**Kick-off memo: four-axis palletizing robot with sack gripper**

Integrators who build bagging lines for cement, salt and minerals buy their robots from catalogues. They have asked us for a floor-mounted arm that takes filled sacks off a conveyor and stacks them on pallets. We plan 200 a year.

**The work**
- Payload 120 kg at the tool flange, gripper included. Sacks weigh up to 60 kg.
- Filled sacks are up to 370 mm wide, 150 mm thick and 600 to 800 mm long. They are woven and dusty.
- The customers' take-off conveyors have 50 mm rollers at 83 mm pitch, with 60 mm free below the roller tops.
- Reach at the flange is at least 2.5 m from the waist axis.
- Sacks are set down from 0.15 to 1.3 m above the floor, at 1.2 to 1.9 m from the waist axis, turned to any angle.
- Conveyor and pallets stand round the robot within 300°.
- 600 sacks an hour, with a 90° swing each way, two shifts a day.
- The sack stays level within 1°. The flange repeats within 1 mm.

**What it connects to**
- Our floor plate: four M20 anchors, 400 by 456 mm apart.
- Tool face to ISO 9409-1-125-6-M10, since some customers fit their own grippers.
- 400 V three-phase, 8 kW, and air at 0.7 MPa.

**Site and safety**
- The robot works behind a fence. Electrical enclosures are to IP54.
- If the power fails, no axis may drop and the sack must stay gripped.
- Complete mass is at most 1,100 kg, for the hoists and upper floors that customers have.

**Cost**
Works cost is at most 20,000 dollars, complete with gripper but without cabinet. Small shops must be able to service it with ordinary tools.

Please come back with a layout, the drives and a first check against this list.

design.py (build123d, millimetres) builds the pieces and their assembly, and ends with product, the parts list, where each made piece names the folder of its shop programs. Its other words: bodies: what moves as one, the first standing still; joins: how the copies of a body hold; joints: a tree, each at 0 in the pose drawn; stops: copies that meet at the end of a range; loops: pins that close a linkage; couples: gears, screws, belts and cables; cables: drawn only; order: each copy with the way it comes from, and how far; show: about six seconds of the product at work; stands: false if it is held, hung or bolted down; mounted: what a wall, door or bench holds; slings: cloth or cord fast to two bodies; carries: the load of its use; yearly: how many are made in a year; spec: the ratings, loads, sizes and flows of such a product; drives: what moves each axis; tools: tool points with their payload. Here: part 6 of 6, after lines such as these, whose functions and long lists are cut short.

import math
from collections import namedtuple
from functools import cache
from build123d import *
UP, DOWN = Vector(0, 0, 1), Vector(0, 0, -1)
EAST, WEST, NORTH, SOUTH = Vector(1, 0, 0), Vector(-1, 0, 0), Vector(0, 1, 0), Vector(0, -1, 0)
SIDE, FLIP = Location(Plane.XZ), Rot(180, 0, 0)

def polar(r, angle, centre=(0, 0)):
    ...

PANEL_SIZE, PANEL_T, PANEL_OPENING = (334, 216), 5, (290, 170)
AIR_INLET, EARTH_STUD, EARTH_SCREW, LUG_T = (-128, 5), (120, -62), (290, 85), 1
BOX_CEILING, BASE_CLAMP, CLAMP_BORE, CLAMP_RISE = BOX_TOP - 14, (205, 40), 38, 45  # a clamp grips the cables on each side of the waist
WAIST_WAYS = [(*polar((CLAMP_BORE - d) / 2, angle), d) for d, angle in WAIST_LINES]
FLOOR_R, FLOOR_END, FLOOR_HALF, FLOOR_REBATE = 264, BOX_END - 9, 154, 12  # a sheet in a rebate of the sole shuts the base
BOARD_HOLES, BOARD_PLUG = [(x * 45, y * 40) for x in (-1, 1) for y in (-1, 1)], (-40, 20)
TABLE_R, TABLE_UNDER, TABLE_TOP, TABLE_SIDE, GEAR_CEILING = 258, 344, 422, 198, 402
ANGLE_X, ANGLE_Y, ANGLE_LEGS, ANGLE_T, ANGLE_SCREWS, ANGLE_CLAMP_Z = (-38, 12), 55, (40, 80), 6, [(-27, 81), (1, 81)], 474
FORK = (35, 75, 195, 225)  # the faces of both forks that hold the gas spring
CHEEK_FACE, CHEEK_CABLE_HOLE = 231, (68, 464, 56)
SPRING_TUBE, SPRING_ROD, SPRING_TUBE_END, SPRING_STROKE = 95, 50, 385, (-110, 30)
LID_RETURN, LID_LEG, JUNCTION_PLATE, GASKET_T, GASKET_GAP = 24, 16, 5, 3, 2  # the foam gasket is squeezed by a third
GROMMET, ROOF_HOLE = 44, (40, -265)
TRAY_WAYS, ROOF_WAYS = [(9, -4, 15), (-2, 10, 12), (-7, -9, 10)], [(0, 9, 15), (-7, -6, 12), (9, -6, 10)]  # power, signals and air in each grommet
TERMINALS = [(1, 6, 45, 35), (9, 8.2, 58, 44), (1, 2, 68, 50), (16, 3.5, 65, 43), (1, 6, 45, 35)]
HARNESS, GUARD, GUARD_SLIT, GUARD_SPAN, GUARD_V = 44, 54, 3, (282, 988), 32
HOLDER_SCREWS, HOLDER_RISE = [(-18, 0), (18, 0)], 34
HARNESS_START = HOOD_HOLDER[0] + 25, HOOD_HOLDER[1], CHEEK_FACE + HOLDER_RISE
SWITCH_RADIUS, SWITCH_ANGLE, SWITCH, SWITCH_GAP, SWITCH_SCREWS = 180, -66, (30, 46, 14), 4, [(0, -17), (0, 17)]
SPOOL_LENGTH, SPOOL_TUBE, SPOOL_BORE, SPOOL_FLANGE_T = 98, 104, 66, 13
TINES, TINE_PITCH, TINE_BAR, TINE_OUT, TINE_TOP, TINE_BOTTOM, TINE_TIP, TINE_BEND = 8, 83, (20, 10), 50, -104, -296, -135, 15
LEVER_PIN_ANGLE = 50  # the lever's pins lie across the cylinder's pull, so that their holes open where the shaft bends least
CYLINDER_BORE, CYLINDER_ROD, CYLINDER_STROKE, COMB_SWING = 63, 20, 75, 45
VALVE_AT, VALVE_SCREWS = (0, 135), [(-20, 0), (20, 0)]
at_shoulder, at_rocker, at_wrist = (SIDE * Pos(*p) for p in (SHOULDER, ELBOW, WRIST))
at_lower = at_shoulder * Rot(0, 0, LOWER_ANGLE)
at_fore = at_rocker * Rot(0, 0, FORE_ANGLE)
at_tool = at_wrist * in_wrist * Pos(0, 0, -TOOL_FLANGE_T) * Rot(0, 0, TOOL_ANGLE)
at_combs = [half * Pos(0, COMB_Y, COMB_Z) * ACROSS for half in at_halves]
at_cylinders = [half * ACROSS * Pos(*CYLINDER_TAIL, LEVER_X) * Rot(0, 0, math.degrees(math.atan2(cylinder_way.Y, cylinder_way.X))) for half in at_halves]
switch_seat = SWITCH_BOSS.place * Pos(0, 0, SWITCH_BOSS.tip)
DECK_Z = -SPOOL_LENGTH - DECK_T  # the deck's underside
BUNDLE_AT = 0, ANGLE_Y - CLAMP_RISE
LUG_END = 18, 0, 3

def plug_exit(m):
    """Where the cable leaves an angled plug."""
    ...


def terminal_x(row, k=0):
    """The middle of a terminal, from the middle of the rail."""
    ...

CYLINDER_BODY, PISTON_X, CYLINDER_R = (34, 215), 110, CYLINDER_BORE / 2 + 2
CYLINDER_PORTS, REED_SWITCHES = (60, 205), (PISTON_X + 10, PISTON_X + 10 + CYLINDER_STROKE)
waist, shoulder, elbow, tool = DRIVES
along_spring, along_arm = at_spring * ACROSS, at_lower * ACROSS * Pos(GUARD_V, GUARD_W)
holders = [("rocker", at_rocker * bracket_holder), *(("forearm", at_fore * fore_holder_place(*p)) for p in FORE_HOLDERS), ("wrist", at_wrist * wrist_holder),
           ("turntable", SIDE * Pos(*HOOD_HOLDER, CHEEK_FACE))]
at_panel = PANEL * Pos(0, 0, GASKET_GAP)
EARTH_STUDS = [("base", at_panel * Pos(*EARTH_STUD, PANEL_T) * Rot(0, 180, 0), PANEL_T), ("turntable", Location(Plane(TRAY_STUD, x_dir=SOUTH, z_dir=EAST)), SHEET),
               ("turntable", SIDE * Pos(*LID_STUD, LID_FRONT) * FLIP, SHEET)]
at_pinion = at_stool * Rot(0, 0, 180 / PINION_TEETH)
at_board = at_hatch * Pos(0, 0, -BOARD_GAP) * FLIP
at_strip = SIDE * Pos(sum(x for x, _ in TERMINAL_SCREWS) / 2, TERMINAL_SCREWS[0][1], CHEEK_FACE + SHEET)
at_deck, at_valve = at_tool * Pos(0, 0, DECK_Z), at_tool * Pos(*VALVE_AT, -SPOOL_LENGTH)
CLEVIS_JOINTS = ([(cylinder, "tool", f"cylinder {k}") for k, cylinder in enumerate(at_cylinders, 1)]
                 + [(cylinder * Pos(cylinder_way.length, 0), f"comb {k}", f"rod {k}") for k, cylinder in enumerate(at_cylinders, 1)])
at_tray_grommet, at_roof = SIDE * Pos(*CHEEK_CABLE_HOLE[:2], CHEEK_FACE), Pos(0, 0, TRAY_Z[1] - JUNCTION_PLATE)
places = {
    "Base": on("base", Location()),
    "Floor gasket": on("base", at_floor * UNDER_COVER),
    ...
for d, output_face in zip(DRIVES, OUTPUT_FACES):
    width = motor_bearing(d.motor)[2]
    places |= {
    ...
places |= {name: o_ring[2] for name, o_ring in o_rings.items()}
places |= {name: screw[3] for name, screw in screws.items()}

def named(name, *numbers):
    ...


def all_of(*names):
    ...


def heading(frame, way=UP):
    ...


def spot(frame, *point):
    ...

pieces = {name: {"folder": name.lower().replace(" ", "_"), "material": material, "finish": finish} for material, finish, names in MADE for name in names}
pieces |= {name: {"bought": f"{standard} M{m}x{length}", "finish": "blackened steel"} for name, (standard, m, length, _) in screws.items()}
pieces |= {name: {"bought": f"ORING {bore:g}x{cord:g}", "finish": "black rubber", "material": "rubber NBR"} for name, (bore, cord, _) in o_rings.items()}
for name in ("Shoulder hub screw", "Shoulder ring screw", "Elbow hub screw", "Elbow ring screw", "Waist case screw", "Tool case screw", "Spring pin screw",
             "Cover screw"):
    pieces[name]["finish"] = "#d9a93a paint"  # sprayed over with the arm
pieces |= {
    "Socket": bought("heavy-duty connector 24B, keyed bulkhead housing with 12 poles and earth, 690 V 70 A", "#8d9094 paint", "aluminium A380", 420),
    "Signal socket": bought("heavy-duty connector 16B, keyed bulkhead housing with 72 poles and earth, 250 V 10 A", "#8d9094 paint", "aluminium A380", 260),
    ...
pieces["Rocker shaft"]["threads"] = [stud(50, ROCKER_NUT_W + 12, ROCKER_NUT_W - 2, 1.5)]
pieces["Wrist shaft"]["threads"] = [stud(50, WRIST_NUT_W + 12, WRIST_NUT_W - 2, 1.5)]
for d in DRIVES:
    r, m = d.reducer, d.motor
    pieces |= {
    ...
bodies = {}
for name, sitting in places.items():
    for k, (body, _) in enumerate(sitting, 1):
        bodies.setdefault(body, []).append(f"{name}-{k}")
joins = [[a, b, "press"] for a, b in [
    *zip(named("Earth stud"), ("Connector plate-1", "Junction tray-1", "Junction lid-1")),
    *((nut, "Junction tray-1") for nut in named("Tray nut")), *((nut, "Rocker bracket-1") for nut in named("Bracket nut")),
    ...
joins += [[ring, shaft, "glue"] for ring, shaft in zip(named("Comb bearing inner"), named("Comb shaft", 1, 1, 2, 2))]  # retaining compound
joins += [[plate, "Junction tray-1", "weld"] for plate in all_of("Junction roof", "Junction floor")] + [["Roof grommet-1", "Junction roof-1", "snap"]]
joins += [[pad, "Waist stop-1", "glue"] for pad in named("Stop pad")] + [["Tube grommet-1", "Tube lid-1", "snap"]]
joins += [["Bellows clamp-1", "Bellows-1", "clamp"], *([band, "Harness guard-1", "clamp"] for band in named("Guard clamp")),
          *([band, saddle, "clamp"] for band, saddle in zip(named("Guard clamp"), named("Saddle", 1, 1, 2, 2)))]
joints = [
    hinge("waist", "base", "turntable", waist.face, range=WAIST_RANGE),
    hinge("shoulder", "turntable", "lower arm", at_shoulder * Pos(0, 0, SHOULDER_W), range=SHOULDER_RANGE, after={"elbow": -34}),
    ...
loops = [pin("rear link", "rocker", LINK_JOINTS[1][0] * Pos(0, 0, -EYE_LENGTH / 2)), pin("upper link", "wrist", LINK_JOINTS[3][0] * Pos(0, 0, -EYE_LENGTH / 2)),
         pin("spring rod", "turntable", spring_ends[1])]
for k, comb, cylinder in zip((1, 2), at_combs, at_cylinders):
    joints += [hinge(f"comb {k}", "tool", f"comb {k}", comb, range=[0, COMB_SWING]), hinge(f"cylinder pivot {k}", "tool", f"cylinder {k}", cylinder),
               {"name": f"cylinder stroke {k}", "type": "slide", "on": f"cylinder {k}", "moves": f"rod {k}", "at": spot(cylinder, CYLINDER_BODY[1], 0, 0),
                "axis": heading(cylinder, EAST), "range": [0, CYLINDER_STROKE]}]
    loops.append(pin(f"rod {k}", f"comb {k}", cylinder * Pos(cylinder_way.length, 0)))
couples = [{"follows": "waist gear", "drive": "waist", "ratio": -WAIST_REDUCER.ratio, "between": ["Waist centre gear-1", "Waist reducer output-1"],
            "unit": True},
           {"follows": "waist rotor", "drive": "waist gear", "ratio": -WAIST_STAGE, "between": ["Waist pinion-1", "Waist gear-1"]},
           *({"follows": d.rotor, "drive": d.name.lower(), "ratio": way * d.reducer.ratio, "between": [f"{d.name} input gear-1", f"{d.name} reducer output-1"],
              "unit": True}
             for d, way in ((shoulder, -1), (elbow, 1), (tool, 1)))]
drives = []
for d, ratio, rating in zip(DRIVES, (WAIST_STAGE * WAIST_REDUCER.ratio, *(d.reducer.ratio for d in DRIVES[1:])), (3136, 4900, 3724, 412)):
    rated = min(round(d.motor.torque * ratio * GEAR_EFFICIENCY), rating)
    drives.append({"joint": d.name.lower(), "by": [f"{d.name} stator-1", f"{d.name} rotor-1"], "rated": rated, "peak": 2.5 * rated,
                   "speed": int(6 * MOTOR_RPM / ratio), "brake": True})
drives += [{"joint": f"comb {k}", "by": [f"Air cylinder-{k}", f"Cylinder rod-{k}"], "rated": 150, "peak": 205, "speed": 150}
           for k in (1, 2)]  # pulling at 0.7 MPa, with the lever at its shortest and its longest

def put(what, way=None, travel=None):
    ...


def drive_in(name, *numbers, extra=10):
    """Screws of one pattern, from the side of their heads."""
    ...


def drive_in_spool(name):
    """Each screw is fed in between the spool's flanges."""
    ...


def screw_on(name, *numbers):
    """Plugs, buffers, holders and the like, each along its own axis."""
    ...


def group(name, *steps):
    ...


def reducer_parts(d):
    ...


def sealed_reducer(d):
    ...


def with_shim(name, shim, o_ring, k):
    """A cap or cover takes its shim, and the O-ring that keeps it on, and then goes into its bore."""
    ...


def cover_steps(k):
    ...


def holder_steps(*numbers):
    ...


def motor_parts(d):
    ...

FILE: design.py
def motor_steps(d, o_ring):
    """The input gear is screwed on the motor's shaft, and the two go in together."""
    out = heading(d.motor_at)
    return [group(d.rotor, put(motor_parts(d)), put(o_ring, -out, 80), put(f"{d.name} input gear", -out, 80), drive_in(f"{d.name} draw screw")),
            put(f"@{d.rotor}", out, 420 if d is tool else 150), drive_in(f"{d.name} motor screw")]


def pair(first, second, k):
    return named(first, k) + named(second, k)


def link_steps(k):
    return [put(named("Link sleeve", k), SOUTH, 80), put(named("Link seal", k), SOUTH, 80), put(pair("Link cone", "Link cup", 2 * k - 1), SOUTH, 80),
            put(pair("Cone ring", "Cup ring", k), SOUTH, 80), put(pair("Link cone", "Link cup", 2 * k), SOUTH, 80),
            put(named("Link pin", k), SOUTH, 140), put(named("Link washer", k), NORTH, 45), drive_in("Link pin screw", k),
            *with_shim("Link cap", "Cap shim", "Cap O-ring", k),
            drive_in("Cap screw", *range(4 * k - 3, 4 * k + 1)), put(named("Grease nipple", k), SOUTH, 20)]


def earth_steps(k, *onward):
    """onward: the way out of a box."""
    inward = heading(EARTH_STUDS[k - 1][1])
    return [put(named("Earth stud", k), -inward, 15), *({"put": named(name, k), "path": [15 * inward, *onward]} for name in ("Earth lug", "Earth nut"))]


def comb_steps(k):
    along, out, aslant = (heading(at_combs[k - 1], way) for way in (UP, EAST, EAST.rotate(Axis.Z, LEVER_PIN_ANGLE)))
    steps = [put(named("Comb shaft", k)), put(named("Comb lever", k), -along, 200), put(named("Clevis bush", k + 2), along, 20)]
    for n, way in ((2 * k - 1, along), (2 * k, -along)):
        steps += [group(f"hanger {n}", put(named("Hanger", n)), put(pair("Comb bearing inner", "Comb bearing outer", n), way, 20)),
                  put(f"@hanger {n}", way, 120),
                  put(named("Comb collar", n), way, 90), put(named("Swing arm", n), way, 80)]
    return group(f"comb {k}", *steps, put(named("Cross pin", 4 * k - 3, 4 * k), -out, 80), put(named("Cross pin", 4 * k - 2, 4 * k - 1), aslant, 80),
                 put(named("Rail", 2 * k - 1, 2 * k), -out, 20), drive_in("Rail screw", *range(4 * k - 3, 4 * k + 1)),
                 put(named("Tine", *range(TINES * k - TINES + 1, TINES * k + 1)), DOWN, 220),
                 drive_in("Tine screw", *range(2 * TINES * (k - 1) + 1, 2 * TINES * k + 1)))


def clevis_steps(k):
    place = CLEVIS_JOINTS[k - 1][0]
    return [{"put": named("Clevis pin", k), "path": [heading(place, 65 * UP), 250 * DOWN]}, put(named("Clevis clip", k), heading(place, SOUTH), 25)]


SPRING_WAY, KEY_WAY = heading(along_spring), heading(at_pinion, EAST)
order = [
    put("Base"), put(named("Cable clamp", 1), DOWN, 230), drive_in("Clamp screw", 1, 2), put(named("Earth lug", 4), DOWN, 230), drive_in("Earth screw"),
    group("cable tube", put("Cable tube"), put("Tube O-ring", DOWN, 15)), put("@cable tube", UP, 70), drive_in("Tube screw"),
    # The gear's bearing covers its screws, so it is pressed on after them, while the centre gear stands on the anvil.
    group("waist gear", put("Waist centre gear"), put("Waist gear", UP, 20), drive_in("Gear screw"),
          put(pair("Gear bearing inner", "Gear bearing outer", 1), UP, 20)),
    group("turntable", put(reducer_parts(waist) + named("Waist input bearing")), put("Waist case O-ring", UP, 30),
          put("Carrier O-ring", DOWN, 10), put("@waist gear", UP, 50),
          put("Wave spring", UP, 10), put("Turntable", UP, 80), drive_in("Waist case screw")),
    put("Waist stop", UP, 100), drive_in("Stop screw"), *screw_on("Stop pad"),
    put("@turntable", UP, 180), drive_in("Waist output screw"), put("Tube seal", UP, 30),
    put("Tube gasket", UP, 10), group("tube lid", put("Tube lid"), put("Tube grommet", UP, 20)), put("@tube lid", UP, 20), drive_in("Tube lid screw"),
    put("Floor gasket", DOWN, 20), put("Base floor", DOWN, 20), drive_in("Floor screw"),  # once the lines are drawn through the waist
    put("Post dowel", UP, 20), put("Post", UP, 30), drive_in("Post screw"),
    sealed_reducer(shoulder), put("@shoulder reducer", SOUTH, 140), drive_in("Shoulder case screw"), *motor_steps(shoulder, "Motor O-ring-2"),
    group("lower arm", put("Lower arm"), *screw_on("Shoulder buffer"), *screw_on("Buffer", 1)), put("@lower arm", SOUTH, 250),
    *({"put": named(name), "path": [65 * SOUTH, heading(at_lower, 400 * WEST)]} for name in ("Shoulder ring screw", "Shoulder hub screw")),
    sealed_reducer(elbow), group("forearm", put("Forearm"), *screw_on("Buffer", 2), put("@elbow reducer", SOUTH, 110), drive_in("Elbow case screw"),
                                 *motor_steps(elbow, "Motor O-ring-3"), *screw_on("Limit switch"), drive_in("Switch screw")),
    put("@forearm", NORTH, 150), drive_in("Elbow hub screw"), drive_in("Elbow ring screw"),
    put("Rocker shaft", SOUTH, 120), drive_in("Rocker shaft screw"),
    group("rocker", put("Rocker"), put("Rocker seal", NORTH, 20)), put("@rocker", SOUTH, 200),
    put(pair("Pivot cone", "Pivot cup", 1), SOUTH, 90), put("Inner spacer-1", SOUTH, 70), put("Spacer shim", SOUTH, 50), put("Outer spacer", SOUTH, 70),
    put(pair("Pivot cone", "Pivot cup", 2), SOUTH, 50),
    put(named("Locknut", 1), SOUTH, 30), *cover_steps(1),
    sealed_reducer(tool), group("wrist", put("Wrist housing"), put("@tool reducer", DOWN, 50), drive_in("Tool case screw"),
                                *motor_steps(tool, "Tool motor O-ring"), put("Tool flange", DOWN, 20), drive_in("Tool output screw"),
          put("Tool dowel", DOWN, 25)),
    put("@wrist", WEST, 200),
    *(step for k, way in ((1, SOUTH), (2, NORTH)) for step in (put(named("Wrist seal", k), way, 50), put(named("Wrist sleeve", k), way, 60),
                                                               put(pair("Pivot cone", "Pivot cup", k + 2), way, 40))),
    put("Wrist shaft", NORTH, 220), put(named("Locknut", 2), SOUTH, 30), *cover_steps(2), *cover_steps(3),
    put("Rear link", EAST, 300), *link_steps(1), *link_steps(2), put("Upper link", UP, 300), *link_steps(3), *link_steps(4),
    # The gas spring is pinned uncharged, and is filled with nitrogen after.
    group("gas spring", put(all_of("Spring tube", "Spring rod")), put("Bellows", SPRING_WAY, 260), {"put": named("Bellows clamp"), "in_place": "opened"},
          put(named("Spring eye", 1), -SPRING_WAY, 40), put(named("Spring eye", 2), SPRING_WAY, 40),
          put(pair("Spherical inner", "Spherical outer", 1), SOUTH, 40), put(pair("Spherical inner", "Spherical outer", 2), SOUTH, 40),
          put(named("Spring spacer", 1, 3), SOUTH, 20), put(named("Spring spacer", 2, 4), NORTH, 20)),
    {"put": ["@gas spring"], "path": [heading(at_lower, 140 * WEST), 300 * SOUTH]}, put(named("Spring pin", 1), SOUTH, 210),
    drive_in("Spring pin screw", 1, 2, 3, 4), put(named("Spring pin", 2), NORTH, 210), drive_in("Spring pin screw", 5, 6, 7, 8),
    put("Balancer cheek", SOUTH, 50), drive_in("Cheek screw"),  # the cheek slides onto the pin
    group("pinion", put("Waist pinion"), put(pair("Pinion bearing inner", "Pinion bearing outer", 1), UP, 115), put("Inner spacer-2", UP, 100),
          put(pair("Pinion bearing inner", "Pinion bearing outer", 2), UP, 65), put("Pinion circlip", UP, 50), put("Pinion key", KEY_WAY, 15),
          put("Coupling hub-1", UP, 45), put("Coupling screw-1", KEY_WAY, 20), put("Coupling spider", UP, 25)),
    {"put": ["@pinion"], "path": [70 * UP, 400 * NORTH]},
    group("stool", put("Motor stool"), put("Stool O-ring", DOWN, 15), put("Motor O-ring-1", UP, 10)), {"put": ["@stool"], "path": [130 * UP, 400 * NORTH]},
    group("waist motor", put(motor_parts(waist)), put("Coupling hub-2", DOWN, 45), put("Coupling screw-2", KEY_WAY, 20)),
    {"put": ["@waist motor"], "path": [90 * UP, 400 * NORTH]}, drive_in("Waist motor screw", extra=350),
    *screw_on("Grease plug"),
    group("upper clamp", put("Clamp angle"), put(named("Cable clamp", 2), SOUTH, 20), drive_in("Clamp screw", 3, 4)),
    {"put": ["@upper clamp"], "path": [20 * UP, 36 * WEST, 600 * NORTH]}, drive_in("Angle screw"),
    group("tray", put("Junction tray"), put("Tray nut", NORTH, 10), put("Junction roof", UP, 10), put("Junction floor", DOWN, 40),
          *earth_steps(2, 50 * EAST, 80 * SOUTH), put("Roof grommet", UP, 20)),
    put("@tray", SOUTH, 20), drive_in("Tray screw"), put("Tray grommet", SOUTH, 140), put("Terminal strip", SOUTH, 110), drive_in("Terminal screw"),
    put("Lid gasket", SOUTH, 10), group("lid", put("Junction lid"), *earth_steps(3)), put("@lid", SOUTH, 30), drive_in("Lid screw"),
    *holder_steps(5), *screw_on("Hood pillar"), put("Harness hood", SOUTH, 110), drive_in("Hood screw"),
    put("Arm cover", SOUTH, 20), drive_in("Arm cover screw"), put("Saddle", SOUTH, 20), drive_in("Saddle screw"),
    put("Harness guard", SOUTH, 20), put(named("Guard clamp", 1, 2), heading(along_arm, DOWN), 120), put(named("Guard clamp", 3, 4), heading(along_arm), 120),
    group("bracket", put("Rocker bracket"), put("Bracket nut", WEST, 10)), put("@bracket", SOUTH, 80), drive_in("Bracket screw"),
    *holder_steps(1, 2, 3, 4), *screw_on("Power plug"), *screw_on("Tool power plug"), *screw_on("Encoder plug"),
    group("panel", put("Connector plate"), put(all_of("Socket", "Signal socket"), EAST, 30), drive_in("Socket screw"),
          put("Air coupling", EAST, 25), put("Coupling nut", WEST, 25), *earth_steps(1)),
    put("Panel gasket", EAST, 10), put("@panel", EAST, 60), drive_in("Panel screw"),
    group("hatch", put("Battery hatch"), put("Standoff", EAST, 20), put("Battery board", WEST, 20), drive_in("Board screw")),
    put("Hatch gasket", EAST, 10), put("@hatch", EAST, 60), drive_in("Hatch screw"),
    # The gripper's frame goes on first: its screws come straight up through deck and spool, before cylinders and combs hang in their way.
    group("gripper frame", put("Deck"), put("Spool dowel", UP, 20), put("Spool", UP, 20), *drive_in_spool("Spool screw"),
          put("Valve", UP, 20), drive_in("Valve screw"), put("Cylinder bracket", DOWN, 20), drive_in("Tail screw"), *screw_on("Clevis bush", 1, 2)),
    put("@gripper frame", DOWN, 30), drive_in("Tool screw", extra=SPOOL_LENGTH),
    *(step for k in (1, 2) for step in (put(pair("Air cylinder", "Cylinder rod", k), heading(at_cylinders[k - 1], EAST), 60), *clevis_steps(k))),
    put("Beam", DOWN, 20), *(step for k in (1, 2, 3, 4) for step in (*screw_on("Beam end", k), drive_in("Beam end screw", *range(4 * k - 3, 4 * k + 1)))),
    comb_steps(1), comb_steps(2), put("@comb 1", DOWN, 200), put("@comb 2", DOWN, 200), drive_in("Hanger screw"),
    *clevis_steps(3), *clevis_steps(4),
]


# ---------------------------------------------------------------- cables
# Supply, from the cabinet through the two sockets at the base:
#   400 V three-phase from four servo drives: waist 16 A, shoulder 21 A, elbow 13 A, tool 5 A, and at peak 40, 53, 33 and 13 A; power socket
#     The socket bears 70 A, the large plugs 75 A, the tool's plug 30 A, and the terminals of elbow and tool 41 A.
#   24 V 1 A to each brake from its own drive's brake output, which is on only while the drive is ready and holds torque; signal socket and motor cable
#     The safety relay feeds the four outputs and the drives' enable: the stop button, or the trip of any drive, cuts all drives and drops all brakes.
#   24 V 10 mA through each motor's thermal protector to an input of its drive; signal socket and motor cable
#   5 V 1 A from the drives to the four encoders; 3.6 V from the battery board when the mains is off; signal socket
#   24 V 0.5 A from the cabinet's outputs to the valve, and four inputs from the reed switches; signal socket
#   24 V 20 mA to the limit switch on the forearm, whose two channels go to the safety relay; signal socket
#   air at 0.7 MPa from the coupling to the valve, and from there to both ends of both cylinders
#   earth from the power socket to the connector plate and the base, in each motor cable, and from the terminal strip to its tray and lid
# The cabinet has the main fuses, and the switch on the door of the fence that the robot must work behind.
# The waist and shoulder motors have cables of their own. The rest ends on the terminal strip and goes on in one wrapped harness.
# A cable with all its cores, and the harness with all its cables and its hose, are each drawn as one
# In the junction box the sheaths are stripped, and the cores bend singly to their terminals.
def via(body, frame, point, way):
    return [body, spot(frame, *point), heading(frame, Vector(way).normalized())]


def cable(d, finish, *through):
    return {"d": d, "finish": finish, "through": list(through)}


def into_plug(name, k):
    body, place = places[name][k]
    return via(body, place, plug_exit(pieces[name]["threads"][0]["d"]), WEST)


WORLD, POWER, SIGNAL, AIR, EARTH = Location(), "#e2711d rubber", "black rubber", "#dfe6ea plastic", "#b8c42a rubber"


# Between the base's clamp and the tube's lid the bundle lies in a slack loop on the base's floor: 1.1 m share the waist's twist
CLAMP_Z, LOOP_Z = BOX_CEILING - CLAMP_RISE, FLOOR_REBATE - GASKET_GAP + CLAMP_BORE / 2 + 1
WAIST_LOOP = [((BASE_CLAMP[0], BASE_CLAMP[1] - 12, CLAMP_Z), NORTH), ((BASE_CLAMP[0], BASE_CLAMP[1] + 12, CLAMP_Z), NORTH),
              ((133, 132, 127), (-1, 0.3, -0.6)), ((-55, 160, 42), (-1, 0, -0.2)), ((-170, 75, LOOP_Z), SOUTH), ((-95, 0, LOOP_Z), EAST)]
# Ahead of that clamp the lines hang in a bight, so that the wired connector plate can be drawn 150 out
PANEL_BIGHT = [((240, -87, 46), (-1, -0.2, -0.4)), ((138, -68, 115), (0, 0.6, 1))]


def up_the_waist(k, finish, start, *onward):
    """Line k of the waist, from the back of the connector plate through both clamps."""
    x, y, d = WAIST_WAYS[k]
    loop, across, last = [], DOWN, EAST
    for point, way in reversed(PANEL_BIGHT + WAIST_LOOP):  # the bundle bends, and doesn't twist
        way = Vector(way).normalized()
        across, last = across - (way + last) * (across.dot(way) / (1 + way.dot(last))), way
        loop.insert(0, via("base", WORLD, Vector(point) + across * x + way.cross(across) * y, way))
    return cable(d, finish, via("base", at_panel, (*start, -18), DOWN), *loop, via("base", WORLD, (x, y, 130), UP),
                 *(via("turntable", Pos(*BUNDLE_AT), (x, y, z), UP) for z in (TABLE_TOP, ANGLE_CLAMP_Z + 10)), *onward)


def into_lug(k):
    return via(*places["Earth lug"][k], LUG_END, WEST)


def coil(top, centre=(-250, -150), radius=32, pitch=28, turns=4):
    """The spiral behind the wrist, which pays out as the tool turns a full turn either way."""
    rounds = [(k, *polar(radius, 90 * (k + 1), centre), *polar(math.tau * radius, 90 * (k + 2))) for k in range(4 * turns + 1)]
    return [via("wrist", at_wrist, (u, top - pitch * k / 4, w), (du, -pitch, dw)) for k, u, w, du, dw in rounds]


def at_terminal(row, k, entry, way):
    return via("turntable", at_strip, (terminal_x(row, k), entry, TERMINALS[row][3]), way)


def into_box(k):
    """Round the post, and through the cheek and way k of the tray's grommet."""
    x, y, _ = TRAY_WAYS[k]
    return [via("turntable", WORLD, (x + 8, -58, 545 + y), (0.3, -1, -0.1)), *(via("turntable", at_tray_grommet, (x, y, z), UP) for z in (FORK[2] - CHEEK_FACE, 4))]


def into_harness(k):
    """Through way k of the roof's grommet."""
    x, y, _ = ROOF_WAYS[k]
    return [via("turntable", at_roof * Pos(*ROOF_HOLE), (x, y, 0), UP), via("turntable", SIDE * Pos(0, x, -y), HARNESS_START, WEST)]


def through_holder(k, way):
    body, place = holders[k]
    return via(body, place, (0, 0, HOLDER_RISE), EAST * way)


wrist_end = via("wrist", holders[3][1], (-45, 0, HOLDER_RISE), WEST)
cables = [
    up_the_waist(0, POWER, (-30, 45), via("turntable", WORLD, (105, -22, 555), (1, 0, 0.3)), via("turntable", WORLD, (205, 5, 700), UP),
                 into_plug("Power plug", 0)),
    up_the_waist(1, SIGNAL, (-20, -35), via("turntable", WORLD, (70, -24, 600), (0.4, 0, 1)), via("turntable", WORLD, (122, -8, 860), UP),
                 into_plug("Encoder plug", 0)),
    up_the_waist(2, POWER, (-50, 45), via("turntable", WORLD, (-40, 90, 550), (-0.4, 1, 0)), via("turntable", WORLD, (-130, 190, 510), (-1, 0.2, 0)),
                 via("turntable", WORLD, (-215, 200, 600), (0, 0.1, 1)),
                 via("turntable", WORLD, (-135, 280, 790), NORTH), into_plug("Power plug", 1)),
    up_the_waist(3, SIGNAL, (-40, -35), via("turntable", WORLD, (-20, 90, 555), (-0.4, 1, 0)), via("turntable", WORLD, (-120, 260, 520), (-0.4, 1, 0)),
                 via("turntable", WORLD, (-175, 480, 700), UP), into_plug("Encoder plug", 1)),
    up_the_waist(4, POWER, (-80, 45), *into_box(0), via("turntable", at_strip, (60, -20, 82), WEST), at_terminal(1, 4, -20, DOWN)),
    up_the_waist(5, SIGNAL, (-70, -35), *into_box(1), via("turntable", at_strip, (80, 2, 78), (-1, -0.4, 0)), at_terminal(3, 7, -14, DOWN)),
    up_the_waist(6, AIR, AIR_INLET, *into_box(2), *into_harness(2)),
    # The battery's lead is long enough for the hatch to be held 200 out.
    cable(4, SIGNAL, via("base", at_board, (*BOARD_PLUG, 10), UP), via("base", at_panel, (105, -20, -110), (1, -0.6, 0)),
          via("base", at_panel, (85, -90, -75), WEST), via("base", at_panel, (-20, -45, -18), UP)),
    cable(5, EARTH, via("base", at_panel, (-8, 45, -18), DOWN), via("base", at_panel, (40, -45, -55), (1, -0.6, 0.3)), into_lug(0)),
    cable(5, EARTH, via("base", at_panel, (-16, 45, -18), DOWN), via("base", WORLD, (275, 45, 140), NORTH), via("base", WORLD, (338, 95, 185), UP), into_lug(3)),
    cable(5, EARTH, at_terminal(1, 0, 20, UP), via("turntable", WORLD, (-142, -318, 467), WEST), into_lug(1)),
    cable(5, EARTH, at_terminal(1, 0, -20, UP), via("turntable", WORLD, (-85, -312, 422), (1, -0.2, 0)), via("turntable", WORLD, (-60, -320, 444), UP), into_lug(2)),
    cable(15, POWER, at_terminal(1, 4, 20, UP), via("turntable", at_strip, (30, 14, 70), EAST), via("turntable", at_strip, (90, 8, 40), (0.4, 0.2, -1)), *into_harness(0)),
    cable(12, SIGNAL, at_terminal(3, 7, 14, UP), via("turntable", at_strip, (78, 18, 56), (1, 0.2, -0.5)), *into_harness(1)),

    cable(HARNESS, "#2b2b2f rubber", via("turntable", SIDE, HARNESS_START, WEST), through_holder(4, -1), via("turntable", SIDE, (-150, 536, 268), WEST),
          via("turntable", SIDE, (-306, 690, 285), NORTH),
          via("lower arm", at_lower, (50, 30, 280), (1, 0.03, 0)), via("lower arm", along_arm, (0, 0, GUARD_SPAN[0]), UP),
          via("lower arm", along_arm, (0, 0, GUARD_SPAN[1]), UP),
          via("rocker", at_rocker, (-36, 0, 325), NORTH), via("rocker", at_rocker, (-135, 170, 410), (-0.3, 1, 0.2)),
          via("rocker", at_rocker, (-135, 300, 365), (0.2, 0.5, -1)), through_holder(0, 1),
          # a slack loop of 1.3 m behind the elbow, which pays out as the forearm drops
          via("rocker", at_rocker, (65, 240, -10), (1, -0.5, -1)), via("rocker", at_rocker, (165, 185, -160), (0.3, 0, -1)),
          via("rocker", at_rocker, (-55, 180, -315), (-1, -0.2, 0.7)), via("forearm", at_fore, (85, -105, -135), (0.3, 1, 0.5)), through_holder(1, 1),
          through_holder(2, 1), via("forearm", at_fore, (1055, -5, -160), EAST), through_holder(3, -1), wrist_end),
    cable(12, POWER, via("forearm", holders[1][1], (30, 0, HOLDER_RISE), (1, 0, 0.5)), via("forearm", at_fore, (270, 60, -110), (-1, 0.8, -0.3)),
          into_plug("Power plug", 2)),
    cable(7, SIGNAL, via("forearm", holders[1][1], (40, 0, HOLDER_RISE), UP), via("forearm", at_fore, (150, -100, -260), DOWN), into_plug("Encoder plug", 2)),
    cable(4, SIGNAL, via("forearm", holders[1][1], (35, 0, HOLDER_RISE), NORTH), via("forearm", at_fore * switch_seat, (35, 0, -125), UP),
          via("forearm", at_fore * switch_seat, (35, 0, -15), UP), via("forearm", at_fore * switch_seat, (SWITCH[0] / 2, 0, 5), WEST)),
    cable(9, POWER, wrist_end, into_plug("Tool power plug", 0)),
    cable(7, SIGNAL, wrist_end, via("wrist", at_wrist, (-262, 30, -125), (-0.5, 1, 0)), via("wrist", at_wrist, (-292, 118, -95), (0, 1, 0.3)),
          into_plug("Encoder plug", 3)),
    cable(10, AIR, wrist_end, *coil(-55), via("tool", at_valve, (-60, -15, 120), (0.4, 0.1, -1)), via("tool", at_valve, (0, 0, 30), DOWN)),
    cable(6, SIGNAL, wrist_end, *coil(-69), via("tool", at_valve, (-55, 0, 36), DOWN)),
]
# Under the deck, to the tail and to the head of each cylinder
HOSE_WAYS = {1: ([(4, y, DECK_Z - 24) for y in (140, 20, -90)], [(12, 140, DECK_Z - 24)]), 2: ([(-45, 155, DECK_Z - 22)], [])}
for k, cylinder in enumerate(at_cylinders, 1):
    side = 1 if k == 1 else -1
    cables += [cable(6, AIR, via("tool", at_valve, (aside * side, 13, 15), NORTH), via("tool", at_tool, (aside * side, VALVE_AT[1] + 52, DECK_Z), DOWN),
                     *(via("tool", at_tool, point, SOUTH) for point in way), via(f"cylinder {k}", cylinder, (x, 12, CYLINDER_R + 6), SOUTH))
               for aside, x, way in zip((4, 12), CYLINDER_PORTS, HOSE_WAYS[k])]
    cables += [cable(3, SIGNAL, via(f"cylinder {k}", cylinder, (x, CYLINDER_R + 6, 0), NORTH), via("tool", at_tool, (-aside * side, 130, DECK_Z - 8), NORTH),
                     via("tool", at_tool, (-aside * side, VALVE_AT[1] + 40, DECK_Z + 6), UP), via("tool", at_valve, (-aside * side, 11, 25), SOUTH))
               for aside, x in zip((40, 34), REED_SWITCHES)]

product = {
    "name": "Four-axis palletizing robot with sack gripper",
    "yearly": 200,
    "pieces": pieces,
    "bodies": bodies,
    "joins": joins,
    "joints": joints,
    "loops": loops,
    "couples": couples,
    "drives": drives,
    "stops": [*({"joint": "spring stroke", "at": end, "between": ["Spring rod-1", "Spring tube-1"]} for end in SPRING_STROKE),
              *({"joint": f"cylinder stroke {k}", "at": end, "between": [f"Cylinder rod-{k}", f"Air cylinder-{k}"]} for k in (1, 2)
                for end in (0, CYLINDER_STROKE))],
    "slings": [["Bellows-1", "spring tube", "spring rod"]],  # a bellows that folds and is never taut
    "tools": [{"on": "Tool flange-1", "at": at_tool.position, "payload_kg": 120}],  # the gripper's 54 are part of the 120
    "carries": [{"on": named("Tine"), "newtons": 600}],  # a sack of 60 kg
    "cables": cables,
    "order": order,
    "stands": False,
    "mounted": ["Base-1"],
    "show": [
        {"move": {"shoulder": 45, "elbow": -50, "comb 1": COMB_SWING, "comb 2": COMB_SWING}, "seconds": 1.2},
        {"move": {"shoulder": 68, "elbow": -55}, "seconds": 0.7},
        {"move": {"comb 1": 0, "comb 2": 0}, "seconds": 0.4},
        {"move": {"shoulder": 40, "elbow": -65, "waist": 45, "tool": 45}, "seconds": 0.9},
        {"move": {"shoulder": 72, "elbow": -80, "waist": 100, "tool": 90}, "seconds": 1},
        {"move": {"comb 1": COMB_SWING, "comb 2": COMB_SWING}, "seconds": 0.4},
        {"move": {"shoulder": 0, "elbow": 0, "waist": 0, "tool": 0, "comb 1": 0, "comb 2": 0}, "seconds": 1.6},
    ],
    "spec": {"grams": 900000, "volts": 400, "watts": 8000,
             "mates": [["Tool flange-1", "PCD 125"]],
             # The air goes on from the coupling in hoses, which are drawn as cables
             "flows": [{"of": "air", "bar": 7, "in": spot(at_panel, *AIR_INLET, PANEL_T + 26), "out": spot(at_panel, *AIR_INLET, PANEL_T - 16), "bore": 5}]},
}
